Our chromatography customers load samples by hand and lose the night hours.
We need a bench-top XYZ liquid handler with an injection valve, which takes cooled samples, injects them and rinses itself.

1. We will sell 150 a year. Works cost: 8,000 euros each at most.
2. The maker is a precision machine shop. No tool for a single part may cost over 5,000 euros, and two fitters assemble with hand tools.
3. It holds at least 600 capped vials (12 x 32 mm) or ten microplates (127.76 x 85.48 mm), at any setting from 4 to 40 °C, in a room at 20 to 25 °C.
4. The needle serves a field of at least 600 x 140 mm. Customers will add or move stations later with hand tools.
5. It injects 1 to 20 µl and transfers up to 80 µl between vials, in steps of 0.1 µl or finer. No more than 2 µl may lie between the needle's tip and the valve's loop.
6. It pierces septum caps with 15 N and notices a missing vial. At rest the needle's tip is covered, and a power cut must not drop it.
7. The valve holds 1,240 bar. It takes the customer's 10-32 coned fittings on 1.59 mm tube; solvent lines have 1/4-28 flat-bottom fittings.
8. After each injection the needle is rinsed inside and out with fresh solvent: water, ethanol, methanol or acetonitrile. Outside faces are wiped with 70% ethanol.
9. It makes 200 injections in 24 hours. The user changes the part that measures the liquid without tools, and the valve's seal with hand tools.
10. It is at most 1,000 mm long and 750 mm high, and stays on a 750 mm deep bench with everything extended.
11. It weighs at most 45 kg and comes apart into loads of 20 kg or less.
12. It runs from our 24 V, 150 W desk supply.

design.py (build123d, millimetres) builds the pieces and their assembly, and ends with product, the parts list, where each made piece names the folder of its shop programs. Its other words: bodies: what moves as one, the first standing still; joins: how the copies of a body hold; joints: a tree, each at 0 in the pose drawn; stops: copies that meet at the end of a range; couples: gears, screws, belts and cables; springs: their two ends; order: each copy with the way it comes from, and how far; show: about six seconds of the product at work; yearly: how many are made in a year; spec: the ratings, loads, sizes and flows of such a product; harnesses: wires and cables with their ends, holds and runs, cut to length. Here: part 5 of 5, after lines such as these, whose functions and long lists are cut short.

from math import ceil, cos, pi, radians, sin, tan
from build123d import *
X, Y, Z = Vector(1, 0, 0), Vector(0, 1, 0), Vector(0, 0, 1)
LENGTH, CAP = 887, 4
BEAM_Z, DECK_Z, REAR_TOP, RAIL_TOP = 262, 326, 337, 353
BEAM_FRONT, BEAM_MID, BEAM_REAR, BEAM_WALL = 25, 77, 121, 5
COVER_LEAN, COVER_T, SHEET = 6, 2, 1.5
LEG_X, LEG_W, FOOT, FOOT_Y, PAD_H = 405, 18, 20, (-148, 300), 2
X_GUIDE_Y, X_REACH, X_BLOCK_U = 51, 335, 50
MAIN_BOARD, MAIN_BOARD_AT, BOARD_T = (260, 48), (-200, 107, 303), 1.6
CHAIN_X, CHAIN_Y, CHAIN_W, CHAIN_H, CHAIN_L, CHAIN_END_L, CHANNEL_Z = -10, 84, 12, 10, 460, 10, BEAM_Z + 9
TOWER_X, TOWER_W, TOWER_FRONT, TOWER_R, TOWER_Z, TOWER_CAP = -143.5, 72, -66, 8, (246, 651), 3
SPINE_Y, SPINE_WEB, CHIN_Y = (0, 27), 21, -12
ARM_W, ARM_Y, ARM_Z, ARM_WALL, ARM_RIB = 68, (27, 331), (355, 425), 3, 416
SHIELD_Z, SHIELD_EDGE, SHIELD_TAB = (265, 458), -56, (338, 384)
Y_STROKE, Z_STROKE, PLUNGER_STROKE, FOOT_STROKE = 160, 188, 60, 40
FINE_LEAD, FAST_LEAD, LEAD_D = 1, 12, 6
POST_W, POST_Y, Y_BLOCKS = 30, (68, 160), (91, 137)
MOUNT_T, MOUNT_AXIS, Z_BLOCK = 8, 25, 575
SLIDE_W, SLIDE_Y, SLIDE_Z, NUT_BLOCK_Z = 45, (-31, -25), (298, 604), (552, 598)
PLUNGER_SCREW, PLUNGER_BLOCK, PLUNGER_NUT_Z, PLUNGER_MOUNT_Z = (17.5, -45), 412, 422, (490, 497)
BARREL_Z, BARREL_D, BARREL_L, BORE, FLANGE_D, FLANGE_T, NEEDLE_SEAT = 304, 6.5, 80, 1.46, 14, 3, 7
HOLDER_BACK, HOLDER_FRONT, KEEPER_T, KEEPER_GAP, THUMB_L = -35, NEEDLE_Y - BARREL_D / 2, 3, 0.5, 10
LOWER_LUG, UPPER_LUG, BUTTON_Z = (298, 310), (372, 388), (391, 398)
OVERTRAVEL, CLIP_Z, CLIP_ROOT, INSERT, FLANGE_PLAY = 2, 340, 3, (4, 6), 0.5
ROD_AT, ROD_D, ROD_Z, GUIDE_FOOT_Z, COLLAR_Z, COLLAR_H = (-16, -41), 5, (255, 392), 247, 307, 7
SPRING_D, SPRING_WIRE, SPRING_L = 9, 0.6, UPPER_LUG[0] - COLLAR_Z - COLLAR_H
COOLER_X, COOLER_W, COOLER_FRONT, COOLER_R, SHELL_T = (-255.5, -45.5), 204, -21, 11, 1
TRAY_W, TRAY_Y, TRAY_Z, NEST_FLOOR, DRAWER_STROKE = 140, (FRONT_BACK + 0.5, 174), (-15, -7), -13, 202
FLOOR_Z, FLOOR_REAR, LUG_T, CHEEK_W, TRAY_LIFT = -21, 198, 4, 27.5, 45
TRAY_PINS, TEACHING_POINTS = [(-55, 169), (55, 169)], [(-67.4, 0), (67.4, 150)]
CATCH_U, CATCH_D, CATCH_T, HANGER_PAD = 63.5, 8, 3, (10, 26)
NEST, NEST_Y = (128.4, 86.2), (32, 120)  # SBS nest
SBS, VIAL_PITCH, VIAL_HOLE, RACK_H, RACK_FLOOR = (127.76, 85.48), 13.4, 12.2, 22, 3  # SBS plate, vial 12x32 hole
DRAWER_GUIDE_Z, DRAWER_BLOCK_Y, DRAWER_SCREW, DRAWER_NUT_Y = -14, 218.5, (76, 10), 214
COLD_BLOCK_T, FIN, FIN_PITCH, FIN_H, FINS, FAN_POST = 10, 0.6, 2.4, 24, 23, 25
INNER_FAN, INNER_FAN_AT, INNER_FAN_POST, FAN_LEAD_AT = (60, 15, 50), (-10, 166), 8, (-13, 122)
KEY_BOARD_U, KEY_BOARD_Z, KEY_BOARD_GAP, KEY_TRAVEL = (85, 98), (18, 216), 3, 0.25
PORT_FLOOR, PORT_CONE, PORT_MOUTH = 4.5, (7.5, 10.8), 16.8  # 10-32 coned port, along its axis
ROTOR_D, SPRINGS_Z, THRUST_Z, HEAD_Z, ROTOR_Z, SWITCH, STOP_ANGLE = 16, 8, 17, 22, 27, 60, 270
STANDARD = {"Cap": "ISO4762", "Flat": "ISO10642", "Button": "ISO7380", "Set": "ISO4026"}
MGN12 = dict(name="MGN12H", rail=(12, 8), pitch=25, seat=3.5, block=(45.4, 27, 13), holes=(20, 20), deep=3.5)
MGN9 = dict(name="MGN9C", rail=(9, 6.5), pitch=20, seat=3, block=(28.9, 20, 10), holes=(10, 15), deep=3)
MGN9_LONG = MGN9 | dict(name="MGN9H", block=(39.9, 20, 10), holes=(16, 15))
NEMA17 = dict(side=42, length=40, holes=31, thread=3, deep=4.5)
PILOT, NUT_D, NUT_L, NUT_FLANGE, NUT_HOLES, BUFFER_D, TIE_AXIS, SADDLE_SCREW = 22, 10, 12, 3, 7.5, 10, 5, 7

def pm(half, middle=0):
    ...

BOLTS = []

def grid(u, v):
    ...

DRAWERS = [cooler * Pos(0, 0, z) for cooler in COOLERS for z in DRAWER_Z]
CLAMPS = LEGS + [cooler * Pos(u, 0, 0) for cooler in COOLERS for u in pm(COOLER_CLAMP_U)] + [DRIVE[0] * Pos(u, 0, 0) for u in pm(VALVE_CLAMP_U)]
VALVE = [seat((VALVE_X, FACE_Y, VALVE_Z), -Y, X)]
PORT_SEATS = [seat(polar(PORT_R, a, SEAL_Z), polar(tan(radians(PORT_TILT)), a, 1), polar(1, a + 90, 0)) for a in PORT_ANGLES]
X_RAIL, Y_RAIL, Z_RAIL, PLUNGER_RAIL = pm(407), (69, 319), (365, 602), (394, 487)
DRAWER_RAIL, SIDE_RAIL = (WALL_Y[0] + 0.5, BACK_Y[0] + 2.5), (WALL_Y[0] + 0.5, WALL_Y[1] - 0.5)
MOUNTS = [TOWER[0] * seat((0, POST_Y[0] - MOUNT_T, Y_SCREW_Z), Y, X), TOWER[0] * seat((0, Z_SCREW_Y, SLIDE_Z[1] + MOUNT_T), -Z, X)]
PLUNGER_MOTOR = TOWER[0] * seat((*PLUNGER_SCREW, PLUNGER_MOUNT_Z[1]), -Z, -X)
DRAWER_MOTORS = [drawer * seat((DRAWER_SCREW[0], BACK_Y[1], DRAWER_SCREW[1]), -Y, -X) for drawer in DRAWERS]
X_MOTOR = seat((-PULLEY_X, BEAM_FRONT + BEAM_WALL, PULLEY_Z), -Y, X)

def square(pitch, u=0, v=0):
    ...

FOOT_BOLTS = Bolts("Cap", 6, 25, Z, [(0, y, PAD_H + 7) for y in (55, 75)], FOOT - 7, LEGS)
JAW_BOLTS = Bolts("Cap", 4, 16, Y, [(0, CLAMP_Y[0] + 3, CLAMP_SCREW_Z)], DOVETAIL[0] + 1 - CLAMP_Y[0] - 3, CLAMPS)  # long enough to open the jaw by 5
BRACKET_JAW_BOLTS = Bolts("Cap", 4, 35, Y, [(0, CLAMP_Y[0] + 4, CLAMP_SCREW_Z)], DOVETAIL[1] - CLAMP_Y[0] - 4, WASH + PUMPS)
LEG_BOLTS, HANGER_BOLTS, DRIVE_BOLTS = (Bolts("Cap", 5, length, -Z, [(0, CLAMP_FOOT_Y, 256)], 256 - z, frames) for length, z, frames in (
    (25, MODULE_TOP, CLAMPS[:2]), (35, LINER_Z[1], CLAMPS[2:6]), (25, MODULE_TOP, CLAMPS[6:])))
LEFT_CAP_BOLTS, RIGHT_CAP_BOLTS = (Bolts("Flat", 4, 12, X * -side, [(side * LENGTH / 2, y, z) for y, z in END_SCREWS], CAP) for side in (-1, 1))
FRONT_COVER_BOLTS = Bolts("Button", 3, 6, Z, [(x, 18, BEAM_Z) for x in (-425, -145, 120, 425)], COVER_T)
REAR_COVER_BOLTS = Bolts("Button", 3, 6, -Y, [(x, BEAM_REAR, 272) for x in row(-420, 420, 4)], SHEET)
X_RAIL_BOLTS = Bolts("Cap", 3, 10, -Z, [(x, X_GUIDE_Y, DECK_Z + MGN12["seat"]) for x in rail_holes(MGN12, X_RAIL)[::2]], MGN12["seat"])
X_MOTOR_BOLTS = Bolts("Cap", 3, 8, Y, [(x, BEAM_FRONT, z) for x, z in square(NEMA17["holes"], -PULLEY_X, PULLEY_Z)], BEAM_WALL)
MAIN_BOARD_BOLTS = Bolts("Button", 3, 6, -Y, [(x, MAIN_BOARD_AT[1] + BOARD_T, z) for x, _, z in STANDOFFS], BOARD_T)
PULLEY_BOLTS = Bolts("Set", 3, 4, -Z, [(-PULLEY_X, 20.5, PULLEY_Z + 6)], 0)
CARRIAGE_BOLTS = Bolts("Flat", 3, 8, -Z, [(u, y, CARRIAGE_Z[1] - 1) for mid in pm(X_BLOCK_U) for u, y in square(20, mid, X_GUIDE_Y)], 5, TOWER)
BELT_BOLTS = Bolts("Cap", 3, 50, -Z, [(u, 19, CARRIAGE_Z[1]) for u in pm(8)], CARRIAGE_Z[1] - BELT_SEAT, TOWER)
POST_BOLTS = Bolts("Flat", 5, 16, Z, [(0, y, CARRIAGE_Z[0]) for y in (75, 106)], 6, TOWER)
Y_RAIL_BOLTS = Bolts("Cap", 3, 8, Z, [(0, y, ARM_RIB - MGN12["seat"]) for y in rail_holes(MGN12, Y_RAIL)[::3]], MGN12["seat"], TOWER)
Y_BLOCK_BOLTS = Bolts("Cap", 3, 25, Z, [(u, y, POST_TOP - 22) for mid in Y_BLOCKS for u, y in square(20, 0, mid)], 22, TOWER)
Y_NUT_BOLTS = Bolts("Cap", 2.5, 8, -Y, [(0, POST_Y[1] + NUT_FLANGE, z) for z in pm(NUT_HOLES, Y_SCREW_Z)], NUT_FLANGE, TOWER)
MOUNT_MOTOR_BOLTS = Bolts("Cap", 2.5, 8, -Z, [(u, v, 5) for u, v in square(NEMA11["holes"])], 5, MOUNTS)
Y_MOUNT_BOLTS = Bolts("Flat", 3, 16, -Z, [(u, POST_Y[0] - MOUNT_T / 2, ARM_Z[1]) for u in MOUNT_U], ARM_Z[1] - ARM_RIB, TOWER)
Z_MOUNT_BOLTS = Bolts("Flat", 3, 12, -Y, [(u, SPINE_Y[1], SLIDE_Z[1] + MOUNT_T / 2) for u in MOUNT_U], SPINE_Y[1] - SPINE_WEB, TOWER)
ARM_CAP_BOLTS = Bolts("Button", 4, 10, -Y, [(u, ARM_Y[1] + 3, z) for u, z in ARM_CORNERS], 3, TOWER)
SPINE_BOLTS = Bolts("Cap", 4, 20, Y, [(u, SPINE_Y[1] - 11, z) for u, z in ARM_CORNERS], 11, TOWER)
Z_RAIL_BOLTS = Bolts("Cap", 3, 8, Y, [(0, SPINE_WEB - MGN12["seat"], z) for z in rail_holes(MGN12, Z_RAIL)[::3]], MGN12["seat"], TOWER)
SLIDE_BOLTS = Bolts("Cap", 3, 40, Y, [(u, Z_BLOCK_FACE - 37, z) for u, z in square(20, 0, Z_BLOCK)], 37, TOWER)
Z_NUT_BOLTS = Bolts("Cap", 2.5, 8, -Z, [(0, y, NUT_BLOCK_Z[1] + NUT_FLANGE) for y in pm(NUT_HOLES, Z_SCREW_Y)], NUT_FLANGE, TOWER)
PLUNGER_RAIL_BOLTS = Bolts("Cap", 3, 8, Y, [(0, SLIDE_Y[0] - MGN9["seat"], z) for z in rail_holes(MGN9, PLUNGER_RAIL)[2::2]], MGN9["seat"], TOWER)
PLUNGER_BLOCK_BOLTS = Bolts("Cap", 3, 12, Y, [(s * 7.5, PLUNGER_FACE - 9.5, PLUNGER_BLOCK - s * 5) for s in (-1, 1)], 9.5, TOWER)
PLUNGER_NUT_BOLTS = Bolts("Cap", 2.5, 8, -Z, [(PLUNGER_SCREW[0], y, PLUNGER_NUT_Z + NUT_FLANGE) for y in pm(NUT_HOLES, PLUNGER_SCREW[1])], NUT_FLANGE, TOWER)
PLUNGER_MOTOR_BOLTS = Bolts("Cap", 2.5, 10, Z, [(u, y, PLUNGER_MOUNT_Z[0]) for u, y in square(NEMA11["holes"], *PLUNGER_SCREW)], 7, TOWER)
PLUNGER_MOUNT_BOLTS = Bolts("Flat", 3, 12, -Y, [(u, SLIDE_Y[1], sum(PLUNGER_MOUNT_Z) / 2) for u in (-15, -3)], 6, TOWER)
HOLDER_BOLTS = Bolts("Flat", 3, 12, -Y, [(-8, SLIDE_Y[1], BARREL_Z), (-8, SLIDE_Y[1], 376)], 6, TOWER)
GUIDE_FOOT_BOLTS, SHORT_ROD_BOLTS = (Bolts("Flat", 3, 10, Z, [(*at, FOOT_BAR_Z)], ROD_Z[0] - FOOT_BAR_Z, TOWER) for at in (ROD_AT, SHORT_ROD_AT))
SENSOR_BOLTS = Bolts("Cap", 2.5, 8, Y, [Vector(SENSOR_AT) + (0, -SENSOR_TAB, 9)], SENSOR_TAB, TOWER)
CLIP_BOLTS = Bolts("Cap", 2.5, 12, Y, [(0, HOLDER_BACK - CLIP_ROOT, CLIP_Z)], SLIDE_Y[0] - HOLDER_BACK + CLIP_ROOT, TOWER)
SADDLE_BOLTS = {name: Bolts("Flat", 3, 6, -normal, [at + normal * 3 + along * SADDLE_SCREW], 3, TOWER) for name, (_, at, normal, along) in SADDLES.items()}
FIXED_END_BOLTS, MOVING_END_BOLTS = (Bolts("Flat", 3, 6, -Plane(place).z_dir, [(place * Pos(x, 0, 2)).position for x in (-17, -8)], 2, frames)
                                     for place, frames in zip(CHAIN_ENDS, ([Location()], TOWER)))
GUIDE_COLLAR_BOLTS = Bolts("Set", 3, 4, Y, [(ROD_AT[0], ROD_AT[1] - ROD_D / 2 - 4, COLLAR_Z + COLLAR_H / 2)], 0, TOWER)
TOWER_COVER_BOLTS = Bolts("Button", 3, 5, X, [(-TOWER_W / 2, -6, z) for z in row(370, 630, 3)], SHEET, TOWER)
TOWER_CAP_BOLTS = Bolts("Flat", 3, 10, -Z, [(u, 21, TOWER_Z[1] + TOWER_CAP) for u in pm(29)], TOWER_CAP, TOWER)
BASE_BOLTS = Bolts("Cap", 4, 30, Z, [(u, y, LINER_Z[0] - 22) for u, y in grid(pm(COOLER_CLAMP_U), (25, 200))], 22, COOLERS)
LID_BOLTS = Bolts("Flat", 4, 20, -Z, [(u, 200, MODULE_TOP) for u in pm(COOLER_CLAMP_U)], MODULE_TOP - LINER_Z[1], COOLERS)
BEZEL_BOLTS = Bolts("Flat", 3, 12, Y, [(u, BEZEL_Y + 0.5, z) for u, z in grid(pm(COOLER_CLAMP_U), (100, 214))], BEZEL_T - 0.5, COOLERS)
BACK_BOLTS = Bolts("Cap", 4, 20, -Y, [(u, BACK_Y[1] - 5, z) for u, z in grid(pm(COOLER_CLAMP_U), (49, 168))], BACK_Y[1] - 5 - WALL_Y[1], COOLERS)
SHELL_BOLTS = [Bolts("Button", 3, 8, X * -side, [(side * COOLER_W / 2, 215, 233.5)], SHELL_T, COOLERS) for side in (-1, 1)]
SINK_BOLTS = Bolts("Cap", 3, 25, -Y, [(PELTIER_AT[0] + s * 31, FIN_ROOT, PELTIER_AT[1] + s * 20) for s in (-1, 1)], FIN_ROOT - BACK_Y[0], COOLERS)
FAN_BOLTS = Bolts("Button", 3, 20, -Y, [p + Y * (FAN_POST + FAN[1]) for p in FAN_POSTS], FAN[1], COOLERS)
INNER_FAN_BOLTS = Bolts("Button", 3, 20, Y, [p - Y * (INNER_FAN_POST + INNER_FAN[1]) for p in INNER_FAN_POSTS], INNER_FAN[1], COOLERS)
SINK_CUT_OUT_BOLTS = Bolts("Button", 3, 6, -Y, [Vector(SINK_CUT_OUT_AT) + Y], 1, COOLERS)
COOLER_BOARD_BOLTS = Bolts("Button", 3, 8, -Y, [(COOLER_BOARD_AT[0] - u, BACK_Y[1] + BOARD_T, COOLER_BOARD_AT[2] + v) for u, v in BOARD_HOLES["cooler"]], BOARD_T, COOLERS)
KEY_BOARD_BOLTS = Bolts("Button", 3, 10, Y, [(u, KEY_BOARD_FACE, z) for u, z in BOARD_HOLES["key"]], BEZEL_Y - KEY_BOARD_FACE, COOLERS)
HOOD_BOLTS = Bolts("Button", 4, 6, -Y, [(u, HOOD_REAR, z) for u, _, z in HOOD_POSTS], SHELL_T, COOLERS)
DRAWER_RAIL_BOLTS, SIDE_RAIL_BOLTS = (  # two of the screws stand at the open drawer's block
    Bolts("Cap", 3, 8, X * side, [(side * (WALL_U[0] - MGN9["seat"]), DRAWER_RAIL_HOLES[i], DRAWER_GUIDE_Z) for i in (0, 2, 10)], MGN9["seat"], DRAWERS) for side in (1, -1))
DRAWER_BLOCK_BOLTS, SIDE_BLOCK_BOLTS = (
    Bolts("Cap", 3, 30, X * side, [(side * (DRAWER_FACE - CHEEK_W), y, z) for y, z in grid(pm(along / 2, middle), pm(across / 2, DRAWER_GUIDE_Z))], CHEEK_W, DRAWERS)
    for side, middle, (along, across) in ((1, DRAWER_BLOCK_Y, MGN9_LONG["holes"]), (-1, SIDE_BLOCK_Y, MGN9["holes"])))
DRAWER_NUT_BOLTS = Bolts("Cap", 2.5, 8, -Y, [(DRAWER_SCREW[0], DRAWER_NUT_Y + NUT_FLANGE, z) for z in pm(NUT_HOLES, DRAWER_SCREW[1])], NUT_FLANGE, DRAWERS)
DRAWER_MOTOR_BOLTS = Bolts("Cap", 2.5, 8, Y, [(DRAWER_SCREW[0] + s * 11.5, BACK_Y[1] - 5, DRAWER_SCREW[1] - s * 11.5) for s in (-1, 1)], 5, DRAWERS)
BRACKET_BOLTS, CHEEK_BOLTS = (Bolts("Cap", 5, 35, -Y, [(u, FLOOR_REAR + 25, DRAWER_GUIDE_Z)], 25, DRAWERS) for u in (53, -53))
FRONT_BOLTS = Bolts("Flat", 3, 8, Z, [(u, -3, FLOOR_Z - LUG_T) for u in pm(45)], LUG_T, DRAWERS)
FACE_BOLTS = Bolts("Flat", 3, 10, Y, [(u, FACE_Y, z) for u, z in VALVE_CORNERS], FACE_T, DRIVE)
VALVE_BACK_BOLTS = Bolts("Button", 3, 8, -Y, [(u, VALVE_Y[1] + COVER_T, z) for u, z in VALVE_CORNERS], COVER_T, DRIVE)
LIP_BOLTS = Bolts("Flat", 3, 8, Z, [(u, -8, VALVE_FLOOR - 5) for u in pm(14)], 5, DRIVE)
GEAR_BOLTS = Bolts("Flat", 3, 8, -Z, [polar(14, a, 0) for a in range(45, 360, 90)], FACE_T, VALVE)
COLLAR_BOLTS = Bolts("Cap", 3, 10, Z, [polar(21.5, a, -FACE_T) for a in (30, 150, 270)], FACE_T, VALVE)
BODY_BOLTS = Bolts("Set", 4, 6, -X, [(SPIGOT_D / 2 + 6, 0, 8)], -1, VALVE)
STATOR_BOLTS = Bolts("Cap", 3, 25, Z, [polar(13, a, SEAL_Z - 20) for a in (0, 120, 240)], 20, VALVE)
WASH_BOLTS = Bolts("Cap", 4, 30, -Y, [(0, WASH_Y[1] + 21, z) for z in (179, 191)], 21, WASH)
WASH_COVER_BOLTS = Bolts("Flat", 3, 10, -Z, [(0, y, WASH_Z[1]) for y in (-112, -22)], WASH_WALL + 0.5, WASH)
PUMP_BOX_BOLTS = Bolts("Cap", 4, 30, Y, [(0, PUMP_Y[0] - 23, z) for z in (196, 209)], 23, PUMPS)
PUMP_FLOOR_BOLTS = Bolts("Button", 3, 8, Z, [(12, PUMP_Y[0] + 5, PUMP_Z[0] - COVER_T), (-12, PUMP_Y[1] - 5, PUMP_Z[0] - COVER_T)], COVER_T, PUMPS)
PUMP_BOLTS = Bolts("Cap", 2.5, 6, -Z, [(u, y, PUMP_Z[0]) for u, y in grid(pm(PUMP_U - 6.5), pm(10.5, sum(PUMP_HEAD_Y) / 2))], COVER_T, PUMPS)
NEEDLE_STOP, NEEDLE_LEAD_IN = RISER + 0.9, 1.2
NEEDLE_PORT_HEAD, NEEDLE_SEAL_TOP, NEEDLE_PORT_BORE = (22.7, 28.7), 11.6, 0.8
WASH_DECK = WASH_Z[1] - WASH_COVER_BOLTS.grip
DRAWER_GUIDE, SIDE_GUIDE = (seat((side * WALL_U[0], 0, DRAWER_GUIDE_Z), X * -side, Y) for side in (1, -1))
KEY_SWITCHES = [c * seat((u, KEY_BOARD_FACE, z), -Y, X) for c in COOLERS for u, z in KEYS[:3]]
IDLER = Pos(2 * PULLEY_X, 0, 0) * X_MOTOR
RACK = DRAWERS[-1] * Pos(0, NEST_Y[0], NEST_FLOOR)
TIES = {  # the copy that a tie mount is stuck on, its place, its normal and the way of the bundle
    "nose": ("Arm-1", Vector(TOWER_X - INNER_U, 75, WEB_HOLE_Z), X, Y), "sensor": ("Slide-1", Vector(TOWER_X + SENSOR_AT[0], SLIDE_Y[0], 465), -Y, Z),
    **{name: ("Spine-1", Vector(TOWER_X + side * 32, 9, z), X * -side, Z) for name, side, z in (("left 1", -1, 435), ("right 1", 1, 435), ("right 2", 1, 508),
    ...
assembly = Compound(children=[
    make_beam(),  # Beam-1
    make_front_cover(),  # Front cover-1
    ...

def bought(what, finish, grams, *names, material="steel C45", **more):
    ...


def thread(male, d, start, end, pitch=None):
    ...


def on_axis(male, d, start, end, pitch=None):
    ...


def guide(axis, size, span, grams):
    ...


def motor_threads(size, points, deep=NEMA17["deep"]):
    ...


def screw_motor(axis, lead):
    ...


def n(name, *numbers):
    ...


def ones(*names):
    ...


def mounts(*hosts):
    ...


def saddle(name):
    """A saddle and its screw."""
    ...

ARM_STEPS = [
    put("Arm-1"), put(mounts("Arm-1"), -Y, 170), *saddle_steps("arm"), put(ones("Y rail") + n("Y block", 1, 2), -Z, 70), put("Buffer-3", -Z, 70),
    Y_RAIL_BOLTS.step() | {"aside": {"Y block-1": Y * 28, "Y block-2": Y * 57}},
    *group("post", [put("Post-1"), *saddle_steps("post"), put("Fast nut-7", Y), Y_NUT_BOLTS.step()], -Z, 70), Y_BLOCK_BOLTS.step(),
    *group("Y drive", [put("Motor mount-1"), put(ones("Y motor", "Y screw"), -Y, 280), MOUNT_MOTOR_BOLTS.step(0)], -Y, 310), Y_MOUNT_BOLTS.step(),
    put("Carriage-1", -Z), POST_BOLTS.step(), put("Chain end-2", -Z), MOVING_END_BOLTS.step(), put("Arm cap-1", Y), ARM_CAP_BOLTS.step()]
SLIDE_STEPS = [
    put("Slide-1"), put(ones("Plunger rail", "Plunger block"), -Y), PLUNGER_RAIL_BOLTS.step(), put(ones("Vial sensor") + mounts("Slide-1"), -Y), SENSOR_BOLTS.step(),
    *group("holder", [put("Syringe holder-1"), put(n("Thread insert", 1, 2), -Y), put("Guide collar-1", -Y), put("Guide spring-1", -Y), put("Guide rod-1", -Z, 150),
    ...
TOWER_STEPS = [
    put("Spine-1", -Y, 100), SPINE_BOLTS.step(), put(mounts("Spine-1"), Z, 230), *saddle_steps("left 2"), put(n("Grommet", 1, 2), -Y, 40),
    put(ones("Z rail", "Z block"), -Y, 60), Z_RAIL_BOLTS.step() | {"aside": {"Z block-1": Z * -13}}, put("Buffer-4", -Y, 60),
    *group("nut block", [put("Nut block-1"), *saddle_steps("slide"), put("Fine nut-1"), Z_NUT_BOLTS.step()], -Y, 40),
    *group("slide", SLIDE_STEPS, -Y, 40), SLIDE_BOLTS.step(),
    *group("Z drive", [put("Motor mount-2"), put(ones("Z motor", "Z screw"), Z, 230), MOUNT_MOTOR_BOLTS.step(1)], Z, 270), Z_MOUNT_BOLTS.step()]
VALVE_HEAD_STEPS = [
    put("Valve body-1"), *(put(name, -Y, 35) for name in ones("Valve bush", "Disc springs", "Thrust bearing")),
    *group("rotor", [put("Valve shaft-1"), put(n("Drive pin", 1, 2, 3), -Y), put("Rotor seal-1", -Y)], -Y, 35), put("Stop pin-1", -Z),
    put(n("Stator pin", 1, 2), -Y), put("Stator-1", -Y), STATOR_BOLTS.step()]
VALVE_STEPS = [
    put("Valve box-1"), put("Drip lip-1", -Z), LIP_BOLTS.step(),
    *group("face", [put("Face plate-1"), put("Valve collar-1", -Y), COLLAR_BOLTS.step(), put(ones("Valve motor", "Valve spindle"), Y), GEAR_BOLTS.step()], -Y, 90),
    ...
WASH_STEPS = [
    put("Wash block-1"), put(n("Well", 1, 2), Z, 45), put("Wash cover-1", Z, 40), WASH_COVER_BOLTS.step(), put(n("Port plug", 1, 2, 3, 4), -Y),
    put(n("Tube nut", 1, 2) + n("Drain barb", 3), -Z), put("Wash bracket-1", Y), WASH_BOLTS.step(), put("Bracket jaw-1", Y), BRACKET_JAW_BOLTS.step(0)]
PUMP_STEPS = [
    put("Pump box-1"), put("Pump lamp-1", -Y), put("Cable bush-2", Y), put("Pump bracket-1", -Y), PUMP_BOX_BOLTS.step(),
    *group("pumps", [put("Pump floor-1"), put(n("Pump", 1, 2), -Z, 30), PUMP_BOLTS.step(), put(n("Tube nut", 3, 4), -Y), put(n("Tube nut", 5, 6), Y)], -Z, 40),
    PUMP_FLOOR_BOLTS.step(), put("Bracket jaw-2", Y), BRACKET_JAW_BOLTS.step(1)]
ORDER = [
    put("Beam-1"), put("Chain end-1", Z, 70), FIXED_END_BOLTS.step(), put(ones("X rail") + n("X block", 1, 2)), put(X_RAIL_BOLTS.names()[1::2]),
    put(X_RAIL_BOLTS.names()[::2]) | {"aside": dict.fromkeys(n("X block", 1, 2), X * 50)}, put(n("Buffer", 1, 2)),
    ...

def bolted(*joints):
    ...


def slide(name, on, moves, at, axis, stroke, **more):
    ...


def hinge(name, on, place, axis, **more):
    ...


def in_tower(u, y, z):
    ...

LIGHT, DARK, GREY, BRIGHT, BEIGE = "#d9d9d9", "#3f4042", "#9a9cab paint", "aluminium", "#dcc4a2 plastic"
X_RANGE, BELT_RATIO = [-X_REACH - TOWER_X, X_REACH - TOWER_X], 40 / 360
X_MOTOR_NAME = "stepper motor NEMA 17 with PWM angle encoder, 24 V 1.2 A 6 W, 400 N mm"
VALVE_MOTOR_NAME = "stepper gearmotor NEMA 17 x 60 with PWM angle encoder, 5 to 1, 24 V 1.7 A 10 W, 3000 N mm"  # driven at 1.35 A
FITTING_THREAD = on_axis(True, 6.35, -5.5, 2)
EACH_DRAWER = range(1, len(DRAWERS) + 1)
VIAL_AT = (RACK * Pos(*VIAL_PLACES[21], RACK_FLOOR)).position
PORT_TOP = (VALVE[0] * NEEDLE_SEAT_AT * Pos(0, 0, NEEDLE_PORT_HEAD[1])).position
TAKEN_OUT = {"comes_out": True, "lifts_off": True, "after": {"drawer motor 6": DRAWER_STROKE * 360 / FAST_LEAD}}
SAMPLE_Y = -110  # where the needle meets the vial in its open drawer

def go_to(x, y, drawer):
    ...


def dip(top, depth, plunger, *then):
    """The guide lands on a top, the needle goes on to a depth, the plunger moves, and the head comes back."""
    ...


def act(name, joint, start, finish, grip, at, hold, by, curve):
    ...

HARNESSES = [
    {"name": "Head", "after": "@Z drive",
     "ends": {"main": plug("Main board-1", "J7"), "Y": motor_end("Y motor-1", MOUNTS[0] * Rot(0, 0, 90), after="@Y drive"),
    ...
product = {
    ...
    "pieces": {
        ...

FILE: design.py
        **{b.name: {"bought": f"{STANDARD[b.kind]} M{b.size}x{b.length}", "finish": "stainless steel"} for b in BOLTS},
        "Pad": {"bought": f"FOOT 16x{PAD_H}"}, "Magnet": {"bought": f"MAGNET 3x{SHEET}"}, "Thread insert": {"bought": f"INSERT M3x{INSERT[1]}"},
        "Catch magnet": {"bought": f"MAGNET {CATCH_D}x{CATCH_T}"},  # a pair holds a shut drawer with about 14 N
        **{name: {"bought": f"ISO2338 {size}", "finish": "stainless steel", "material": "stainless steel 303"}
           for name, size in (("Drive pin", "2x6"), ("Stator pin", "2x6"), ("Key pin", "3x8"), ("Tray pin", "3x10"))},

        **bought("hardened stainless dowel pin ISO 8734, 2 x 12", "stainless steel", 0.3, "Stop pin", material="stainless steel 420"),
        **guide("X", MGN12, X_RAIL, 0.65), **guide("Y", MGN12, Y_RAIL, 0.65), **guide("Z", MGN12, Z_RAIL, 0.65),
        **guide("Plunger", MGN9, PLUNGER_RAIL, 0.38), **guide("Drawer", MGN9_LONG, DRAWER_RAIL, 0.38), **guide("Side", MGN9, SIDE_RAIL, 0.38),
        **screw_motor("Y", FAST_LEAD), **screw_motor("Z", FINE_LEAD), **screw_motor("Plunger", FINE_LEAD), **screw_motor("Drawer", FAST_LEAD),
        **{name: bought(f"flanged lead nut 6 x {lead}", "white plastic", 3, name, material="acetal (POM)", threads=on_axis(False, LEAD_D, -NUT_L, NUT_FLANGE, min(lead, 2)))[name]
           for name, lead in (("Fast nut", FAST_LEAD), ("Fine nut", FINE_LEAD))},
        **bought(X_MOTOR_NAME, "blackened steel", 270, "X motor", threads=motor_threads(3, square(NEMA17["holes"]))), **bought(X_MOTOR_NAME, "steel", 5, "X shaft"),
        **bought(VALVE_MOTOR_NAME, "blackened steel", 450, "Valve motor", threads=motor_threads(3, [(p.X, p.Y) for p in GEAR_BOLTS.points])),
        **bought(VALVE_MOTOR_NAME, "steel", 6, "Valve spindle"),
        **bought("toothed pulley GT2, 20 teeth", BRIGHT, 6, "Pulley", material="aluminium 6061-T6", threads=[thread(False, 3, (0, 6, 9.5), (0, 2.5, 9.5))]),
        **bought("idler pulley GT2, 20 teeth, on a ball-bearing stud", BRIGHT, 5, "Idler", material="aluminium 6061-T6"),
        **bought("idler pulley GT2, 20 teeth, on a ball-bearing stud", "steel", 5, "Idler stud", threads=on_axis(True, 4, 0, BEAM_WALL)),
        **bought("toothed belt GT2, 6 wide, 1660 long", "black rubber", 14, "Belt", material="rubber CR"),
        **bought("buffer 10 x 9 with M4 stud", "black plastic", 2, "Buffer", material="PA6", threads=on_axis(True, 4, 0, -4)),
        **{name: bought(f"hexagon spacer M3 x {length}", "brass", length / 5, name, material="brass C360",
                        threads=on_axis(True, 3, 0, -5) + on_axis(False, 3, length, length - 7))[name]
           for name, length in (("Standoff", MAIN_BOARD_AT[1] - BEAM_MID), ("Fan post", FAN_POST), ("Inner fan post", INNER_FAN_POST))},
        **bought(f"nylon spacer 6 x 3.2 x {KEY_BOARD_GAP}", "white plastic", 0.1, "Board spacer", material="PA6"),
        **bought("screw-on clip for a 6.5 mm tube", "black plastic", 0.4, "Barrel clip", material="acetal (POM)", flexible=True),
        # The guide rod rises in front of it as the foot lands, 3 mm before the needle reaches the cap
        **bought("reflective optical sensor with socket, 3.3 V 20 mA", "black plastic", 1, "Vial sensor", material="PC"),
        **bought("hexagon spacer M4 x 50", "brass", 15, "Hood post", material="brass C360", threads=on_axis(True, 4, 0, -8) + on_axis(False, 4, 50, 43)),
        **bought(f"knurled thumb screw M3 x {THUMB_L}", "stainless steel", 2, "Thumb screw", material="stainless steel 303", threads=on_axis(True, 3, 0, -THUMB_L)),
        **bought("needle tube 22 gauge, square cut", "stainless steel", 0.13, "Needle", material="stainless steel 316"),
        # The tip is PTFE, squeezed into the precision bore; it is drawn at the bore's size and as one with its rod
        **bought("syringe plunger with PTFE tip, 100 microlitres", "stainless steel", 2, "Plunger", material="stainless steel 316"),
        **bought("panel lamp LED 4 mm, blue, 3 V 10 mA", "#2040a0 plastic", 1, "Status lamp", material="PC"),
        **bought("panel lamp LED 4 mm, green, 2 V 10 mA", "#30a050 plastic", 1, "Pump lamp", material="PC"),
        **bought("light guide for a 3 mm hole", "#1c2850 plastic", 0.2, "Light key", material="PC"),
        **bought("tactile switch 6 x 6 x 7, sealed, translucent, 2.6 N", "#1c2850 plastic", 0.2, "Key switch", "Key stem", material="PC"),
        **bought("Peltier module 40 x 40, sealed, 241 couples, 24 V 45 W", "white plastic", 25, "Peltier module", material="alumina"),
        **bought("fan 70 x 15, 24 V 4 W", "black plastic", 55, "Fan", material="PBT-GF30"),
        **bought("fan 60 x 15, potted against moisture, 24 V 1 W", "black plastic", 35, "Inner fan", material="PBT-GF30"),
        **bought("thermistor air probe NTC 10k, M4", "stainless steel", 4, "Thermistor", material="stainless steel 304", threads=on_axis(True, 4, 0, -6)),
        **bought("bimetal cut-out with screw tab, opens at 70 C, 24 V 5 A", "brass", 2, "Sink cut-out", material="brass C260"),
        **bought("bimetal cut-out, opens at 60 C, 24 V 5 A, M4", "brass", 4, "Thermal cut-out", material="brass C360", threads=on_axis(True, 4, 0, -5)),
        **bought("RFID tag for metal, 25 x 8", "white plastic", 2, "Valve tag", material="ABS"),
        **bought("plain bush 8 x 10 x 6", BEIGE, 1, "Valve bush", material="PEEK"),  # its bore closes from 8.05 to 8.01 when it is pressed in
        # The springs and their shims are drawn as one ring, and so is the thrust bearing
        **bought("disc springs 16 x 8.2 x 0.9, three packs of three, shimmed to 2400 N", "stainless steel", 10, "Disc springs", material="stainless spring steel 301"),
        **bought("thrust ball bearing F8-16M, stainless", "stainless steel", 4, "Thrust bearing", material="stainless steel 440C"),
        # Three of the five fittings stand empty: they take the chromatograph's own tubes
        **bought("10-32 nut with ferrule", "stainless steel", 2, "Ferrule nut", material="stainless steel 316", threads=on_axis(True, 4.83, PORT_CONE[1] + 2.5, 22)),
        **bought("10-32 fitting for 1300 bar, with a plastic grip", "white plastic", 2, "Column nut", material="stainless steel 316",
                 threads=on_axis(True, 4.83, PORT_CONE[1] + 2.5, 22)),
        **bought("1/4-28 plug", BEIGE, 1, "Port plug", material="PEEK", threads=FITTING_THREAD),
        **bought("1/4-28 nut with flangeless ferrule", BEIGE, 2, "Tube nut", material="PEEK", threads=FITTING_THREAD),
        **bought("1/4-28 barb for 4 mm hose", "white plastic", 1, "Drain barb", material="PVDF", threads=FITTING_THREAD),
        **bought("solenoid diaphragm pump with check valves, 24 V 4 W, 20 ml/min", "black plastic", 60, "Pump", material="PEEK",
                 threads=motor_threads(2.5, grid(pm(6.5), pm(10.5))) + [thread(False, 6.35, (0, s * 17, -5.5), (0, s * 9, -5.5)) for s in (-1, 1)]),
        **bought("vial 12 x 32 with slit septum cap", "clear", 4, "Vial", material="glass", prop=True),
        **bought("microplate, 96 wells", "white plastic", 50, "Microplate", material="PP", prop=True),
        **bought("self-adhesive cable tie mount 10 x 10", "white plastic", 0.3, "Tie mount", material="PA6"),
        **bought("screw-on cable tie saddle 10 x 10", "white plastic", 0.3, "Tie saddle", material="PA6"),
        **bought("end bracket of an energy chain 7 x 9, R 28, with tie comb", "black plastic", 1, "Chain end", material="PA6"),
        **bought(f"energy chain 7 x 9, R 28, {CHAIN_L} long", "black plastic", 20, "Energy chain", material="PA6", flexible=True),
        **bought("snap-in grommet for a 9 mm hole", "black plastic", 0.3, "Grommet", material="PA6"),
        **bought("strain relief bush for a 10 mm hole", "black plastic", 0.7, "Cable bush", material="PA6"),
    },
    "bodies": {
        "frame": ["Beam-1"], "X motor": ones("X shaft", "Pulley") + PULLEY_BOLTS.names(), "idler": ["Idler-1"],
        "carriage": ones("Carriage", "Belt clamp", "Belt keeper", "Post") + n("X block", 1, 2) + n("Y block", 1, 2) + n("Fast nut", 7) + n("Chain end", 2) + saddle("post")
        + bolted(MOVING_END_BOLTS, CARRIAGE_BOLTS, BELT_BOLTS, POST_BOLTS, Y_BLOCK_BOLTS, Y_NUT_BOLTS),
        "arm": ones("Arm", "Arm cap", "Y rail", "Y motor", "Spine", "Z rail", "Z motor", "Tower cover", "Tower cap") + n("Motor mount", 1, 2) + n("Buffer", 3, 4)
        + n("Shield seat", 1, 2) + n("Cover hook", 1, 2) + n("Grommet", 1, 2) + mounts("Arm-1", "Spine-1") + saddle("arm") + saddle("left 2")
        + bolted(Y_RAIL_BOLTS, MOUNT_MOTOR_BOLTS, Y_MOUNT_BOLTS, Z_MOUNT_BOLTS, ARM_CAP_BOLTS, SPINE_BOLTS, Z_RAIL_BOLTS, TOWER_COVER_BOLTS, TOWER_CAP_BOLTS),
        "Y motor": ["Y screw-1"], "Z motor": ["Z screw-1"], "plunger motor": ["Plunger screw-1"], "shield": ["Shield-1"] + n("Magnet", 1, 2, 3, 4),
        "head": ones("Slide", "Z block", "Nut block", "Fine nut", "Plunger rail", "Plunger mount", "Plunger motor", "Syringe holder", "Syringe keeper",
                     "Barrel", "Needle", "Guide spring", "Barrel clip", "Vial sensor") + n("Thumb screw", 1, 2) + n("Thread insert", 1, 2) + mounts("Slide-1") + saddle("slide")
        + bolted(SENSOR_BOLTS, CLIP_BOLTS, SLIDE_BOLTS, Z_NUT_BOLTS, PLUNGER_RAIL_BOLTS, PLUNGER_MOTOR_BOLTS, PLUNGER_MOUNT_BOLTS, HOLDER_BOLTS),
        "plunger": ones("Plunger", "Plunger holder", "Plunger block") + ["Fine nut-2", "Thumb screw-3"] + bolted(PLUNGER_BLOCK_BOLTS, PLUNGER_NUT_BOLTS),
        "needle guide": ones("Guide rod", "Short rod", "Guide foot", "Guide collar") + bolted(GUIDE_FOOT_BOLTS, SHORT_ROD_BOLTS, GUIDE_COLLAR_BOLTS),
        **{f"drawer {i}": [f"{name}-{i}" for name in ("Drawer floor", "Drawer front", "Drawer bracket", "Drawer cheek", "Drawer block", "Side block", "Fast nut", "Catch magnet")]
           + n("Tray pin", 2 * i - 1, 2 * i) + n("Tray", i) * (i < len(DRAWERS))
           + [name for bolts in (DRAWER_BLOCK_BOLTS, SIDE_BLOCK_BOLTS, DRAWER_NUT_BOLTS, BRACKET_BOLTS, CHEEK_BOLTS, FRONT_BOLTS) for name in bolts.names(i - 1)]
           for i in EACH_DRAWER},
        **{f"key {i}": n("Key stem", i) for i in EACH_DRAWER}, "tray": ["Tray-6"],
        **{f"drawer motor {i}": n("Drawer screw", i) for i in EACH_DRAWER},
        "valve": ones("Valve spindle", "Valve shaft", "Rotor seal") + n("Drive pin", 1, 2, 3), "rack": ["Rack-1"], "vial": ["Vial-1"], "microplate": ["Microplate-1"]},
    "joins": [
        # Each jaw screw (2500 N) wedges its clamp on the dovetail, where friction holds 700 N; the flanks are drawn just touching
        *([f"{name}-{i + 1}", "Beam-1", "clamp"] for name in ("Clamp", "Clamp jaw") for i in range(len(CLAMPS))),
        *([name, "Beam-1", "clamp"] for name in ones("Wash bracket", "Pump bracket") + n("Bracket jaw", 1, 2)),
        *([f"Pad-{i + 1}", f"Foot-{i // 2 + 1}", "glue"] for i in range(4)),
        ["Status lamp-1", "Front cover-1", "glue"], ["Pump lamp-1", "Pump box-1", "glue"], *([name, "Tower cover-1", "glue"] for name in n("Shield seat", 1, 2)),
        *([name, "Tower cover-1", "glue"] for name in n("Cover hook", 1, 2)), *([name, "Syringe holder-1", "press"] for name in n("Thread insert", 1, 2)),
        ["Barrel-1", "Barrel clip-1", "snap"], *(["Energy chain-1", name, "snap"] for name in n("Chain end", 1, 2)),
        *([name, "Shield-1", "glue"] for name in n("Magnet", 1, 2, 3, 4)), ["Needle-1", "Barrel-1", "glue"],
        *([f"Foam-{i}", f"Cold wall-{i}", "glue"] for i in range(1, 5)), *([f"Gasket-{i}", f"Bezel-{i}", "glue"] for i in (1, 2)),
        *([f"Light key-{i}", f"Cooler base-{i}", "glue"] for i in (1, 2)), *([f"Key switch-{i}", f"Key board-{(i + 2) // 3}", "solder"] for i in EACH_DRAWER),
        *([f"Foam slab-{i}", f"Cooler {'base' if i % 2 else 'lid'}-{(i + 1) // 2}", "glue"] for i in range(1, 5)), *([f"Back foam-{i}", f"Cooler back-{i}", "glue"] for i in (1, 2)),
        # Liner and bezel are bedded on the base in silicone, so that condensate stays in the sump
        *([name, f"Cooler base-{i}", "glue"] for i in (1, 2) for name in n("Cold wall", 2 * i - 1, 2 * i) + n("Cold plate", i) + n("Bezel", i)),
        *(join for i in EACH_DRAWER for join in ([f"Catch magnet-{i}", f"Drawer bracket-{i}", "glue"], [f"Catch magnet-{len(DRAWERS) + i}", f"Cold plate-{(i + 2) // 3}", "glue"])),
        *([name, f"Drawer floor-{i}", "press"] for i in EACH_DRAWER for name in n("Tray pin", 2 * i - 1, 2 * i)),
        *([f"Tray-{i}", f"Drawer floor-{i}", "rests"] for i in EACH_DRAWER[:-1]),
        ["Key pin-1", "Valve collar-1", "press"], *([name, "Valve body-1", "press"] for name in n("Stator pin", 1, 2)),
        ["Valve tag-1", "Valve collar-1", "glue"], ["Valve bush-1", "Valve body-1", "press"], ["Stop pin-1", "Valve body-1", "press"],
        *([name, "Valve shaft-1", "press"] for name in n("Drive pin", 1, 2, 3)), *([name, "Sample loop-1", "crimp"] for name in n("Ferrule nut", 1, 2)),
        ["Cable bush-1", "Valve back-1", "snap"], ["Cable bush-2", "Pump box-1", "snap"],
        *([name, "Spine-1", "snap"] for name in n("Grommet", 1, 2)), *([f"Tie mount-{i}", host, "glue"] for i, (host, *_) in enumerate(TIES.values(), 1))],
    "joints": [
        hinge("X motor", "frame", X_MOTOR, Y), hinge("idler", "frame", IDLER, Y),
        slide("X", "frame", "carriage", in_tower(0, X_GUIDE_Y, DECK_Z + 5), X, X_RANGE),
        slide("Y", "carriage", "arm", in_tower(0, Y_BLOCKS[0], ARM_RIB - 5), -Y, Y_STROKE), hinge("Y motor", "arm", MOUNTS[0], -Y),
        slide("Z", "arm", "head", in_tower(0, SPINE_WEB - 5, Z_BLOCK), -Z, Z_STROKE), hinge("Z motor", "arm", MOUNTS[1], Z),
        slide("plunger", "head", "plunger", in_tower(0, SLIDE_Y[0] - 4, PLUNGER_BLOCK), Z, PLUNGER_STROKE), hinge("plunger motor", "head", PLUNGER_MOTOR, -Z),
        slide("needle guide", "head", "needle guide", in_tower(*ROD_AT, BARREL_Z), Z, FOOT_STROKE),
        slide("shield", "arm", "shield", in_tower(0, TOWER_FRONT, sum(SHIELD_Z) / 2), -Y, 25, loose=True, holds_by=["Magnet-1", "Shield seat-1"]),
        *(slide(f"drawer {i}", "frame", f"drawer {i}", (d * DRAWER_GUIDE * Pos(DRAWER_BLOCK_Y, 0, 4)).position, -Y, DRAWER_STROKE,
                holds_by=n("Catch magnet", i, len(DRAWERS) + i)) for i, d in enumerate(DRAWERS, 1)),
        *(slide(f"key {i}", "frame", f"key {i}", place.position - Y * 3, Y, KEY_TRAVEL) for i, place in enumerate(KEY_SWITCHES, 1)),
        *(hinge(f"drawer motor {i}", "frame", place, Y) for i, place in enumerate(DRAWER_MOTORS, 1)),
        hinge("valve", "frame", VALVE[0] * Pos(0, 0, SPRINGS_Z), -Y, range=[0, SWITCH], holds_by=["Rotor seal-1", "Stator-1"]),
        slide("tray", "drawer 6", "tray", (DRAWERS[-1] * Pos(*TRAY_PINS[0], TRAY_Z[0])).position, Z, TRAY_LIFT, **TAKEN_OUT),
        slide("rack", "tray", "rack", RACK.position, Z, 20, **TAKEN_OUT),
        slide("vial", "rack", "vial", VIAL_AT, Z, 22, **TAKEN_OUT),
        slide("microplate", "tray", "microplate", (DRAWERS[-1] * Pos(0, NEST_Y[1], NEST_FLOOR)).position, Z, 20, **TAKEN_OUT)],
    "stops": [{"joint": joint, "at": at, "between": pair} for joint, at, *pair in (
        ("X", X_RANGE[0], "X block-1", "Buffer-1"), ("X", X_RANGE[1], "X block-2", "Buffer-2"), ("Y", 0, "Motor mount-1", "Post-1"),
        ("Y", Y_STROKE, "Buffer-3", "Y block-2"),
        ("Z", 0, "Slide-1", "Motor mount-2"), ("Z", Z_STROKE, "Z block-1", "Buffer-4"),
        ("plunger", 0, "Plunger-1", "Barrel-1"), ("plunger", PLUNGER_STROKE, "Plunger holder-1", "Plunger mount-1"),
        ("needle guide", 0, "Guide collar-1", "Syringe holder-1"), ("needle guide", FOOT_STROKE, "Guide foot-1", "Syringe holder-1"),
        ("valve", 0, "Valve shaft-1", "Stop pin-1"), ("valve", SWITCH, "Valve shaft-1", "Stop pin-1"),
        *((f"key {i}", at, f"Key stem-{i}", f"Key switch-{i}") for i in EACH_DRAWER for at in (0, KEY_TRAVEL)),
        *((f"drawer {i}", at, f"Drawer bracket-{i}", f"{name}-{(i + 2) // 3}") for i in EACH_DRAWER for at, name in ((0, "Cold plate"), (DRAWER_STROKE, "Bezel"))))],
    "couples": [
        {"follows": "X", "drive": "X motor", "ratio": BELT_RATIO, "between": ["Belt clamp-1", "Pulley-1"], "belt": "Belt-1"},
        {"follows": "idler", "drive": "X motor", "between": ["Idler-1", "Pulley-1"], "belt": "Belt-1"},
        # A lead of 12 is six starts of pitch 2
        {"follows": "Y", "drive": "Y motor", "ratio": FAST_LEAD / 360, "starts": 6, "between": ["Fast nut-7", "Y screw-1"]},
        {"follows": "Z", "drive": "Z motor", "ratio": FINE_LEAD / 360, "between": ["Fine nut-1", "Z screw-1"]},
        {"follows": "plunger", "drive": "plunger motor", "ratio": FINE_LEAD / 360, "between": ["Fine nut-2", "Plunger screw-1"]},
        *({"follows": f"drawer {i}", "drive": f"drawer motor {i}", "ratio": FAST_LEAD / 360, "starts": 6, "between": [f"Fast nut-{i}", f"Drawer screw-{i}"]}
          for i in EACH_DRAWER)],
    "springs": [{"copy": "Guide spring-1", "from": ["needle guide", in_tower(*ROD_AT, UPPER_LUG[0] - SPRING_L)], "to": ["head", in_tower(*ROD_AT, UPPER_LUG[0])]}],
    "order": ORDER, "harnesses": HARNESSES,
    "show": [{"light": True, "seconds": 0.2}, *go_to(VIAL_AT.X, SAMPLE_Y, VIAL_AT.Y - SAMPLE_Y), *dip(VIAL_AT.Z + 32, 27, PLUNGER_STROKE),
             *go_to(PORT_TOP.X, PORT_TOP.Y, 0), *dip(PORT_TOP.Z, NEEDLE_PORT_HEAD[1] - NEEDLE_STOP, 0, {"move": {"valve": SWITCH}, "seconds": 0.4})],
    "spec": {
        "size": [LENGTH, None, 655], "grams": 38800, "volts": 24, "watts": 150, "bar": 1240, "range_c": [4, 40],  # a cooler reaches about 19 K under the room
        "mates": [["Tray-6", "SBS nest"], ["Rack-1", "SBS plate"], ["Rack-1", "vial 12x32 hole"], ["Stator-1", "10-32 port"], ["Wash block-1", "1/4-28 port"]],
        "wetted": ones("Needle", "Barrel", "Plunger", "Needle port", "Needle seal", "Stator", "Rotor seal", "Sample loop", "Wash block", "Well"),
        "meets": ["water", "ethanol", "methanol", "acetonitrile"],
        "work": [{"drive": f"{axis} motor", "by": "motor", "out": axis, "travel": a_turn, "newtons": newtons, "rated": rated} for axis, a_turn, newtons, rated in (
            ("X", 360 * BELT_RATIO, 15, 400), ("Y", FAST_LEAD, 8, 60), ("Z", FINE_LEAD, 20, 60), ("plunger", FINE_LEAD, 10, 60))],
        "loads": [{"in": "Sample loop-1", "bar": 1240}, {"in": "Stator-1", "bar": 1240}, {"on": "Syringe holder-1", "newtons": 20, "way": Z},
                  {"on": "Drawer floor-6", "newtons": 50, "way": -Z, "at": (DRAWERS[-1] * Pos(-60, 0, TRAY_Z[0])).position}],
        "flows": [{"of": "water", "bar": 1240, "in": (VALVE[0] * PORT_SEATS[3] * Pos(0, 0, 25)).position, "out": (VALVE[0] * PORT_SEATS[4] * Pos(0, 0, 25)).position,
                   "open": {"valve": 0}, "bore": 0.25}],
        "acts": [
            act("key press", "key 6", 0, KEY_TRAVEL, "Key stem-6", KEY_SWITCHES[-1].position - Y * 7, "Cooler shell-2", ["the bought switch's snap dome"],
                [[0, 0.5], [0.15, 2.6], [0.22, 1.4], [KEY_TRAVEL, 3]]),
            act("tube from hole", "vial", 0, 22, "Vial-1", VIAL_AT + Z * 29, "Rack-1", [["Vial-1", "Rack-1"]], [[0, 0.05], [22, 0.04]]),
            act("lift", "rack", 0, 20, "Rack-1", RACK.position + Z * (RACK_H - 6), "Tray-6", [["Rack-1", "Tray-6"]], [[0, 2.9], [20, 2.9]]),
            act("plate in nest", "microplate", 0, 20, "Microplate-1", (DRAWERS[-1] * Pos(0, NEST_Y[1], NEST_FLOOR + 11)).position, "Tray-6",
                [["Microplate-1", "Tray-6"]], [[0, 0.6], [6, 0.5], [20, 0.5]]),
            act("lift the tray out", "tray", 0, TRAY_LIFT, "Tray-6", (DRAWERS[-1] * Pos(TRAY_W / 2, sum(NEST_Y) / 2, NEST_FLOOR)).position, "Drawer floor-6",
                [["Tray-6", "Tray pin-11"]], [[0, 5.7], [TRAY_LIFT, 5.6]]),
            act("drawer", "drawer 6", DRAWER_STROKE, 0, "Drawer front-6", (DRAWERS[-1] * Pos(0, COOLER_FRONT, 0)).position, "Cooler base-2",
                ["the stepper's detent torque, through its lead screw", ["Drawer front-6", "Gasket-2"], "Catch magnet-6"],
                [[DRAWER_STROKE, 6], [200, 5], [8, 5], [1.5, 1], [0.5, 2], [0, 0]]),
            act("take the shield off", "shield", 0, 25, "Shield-1", in_tower(TOWER_W / 2, SHIELD_EDGE + 2, sum(SHIELD_TAB) / 2), "Tower cover-1",
                n("Magnet", 1, 2, 3, 4), [[0, 0], [0.1, 6], [1, 1.5], [4, 0.1], [25, 0]])]},
}
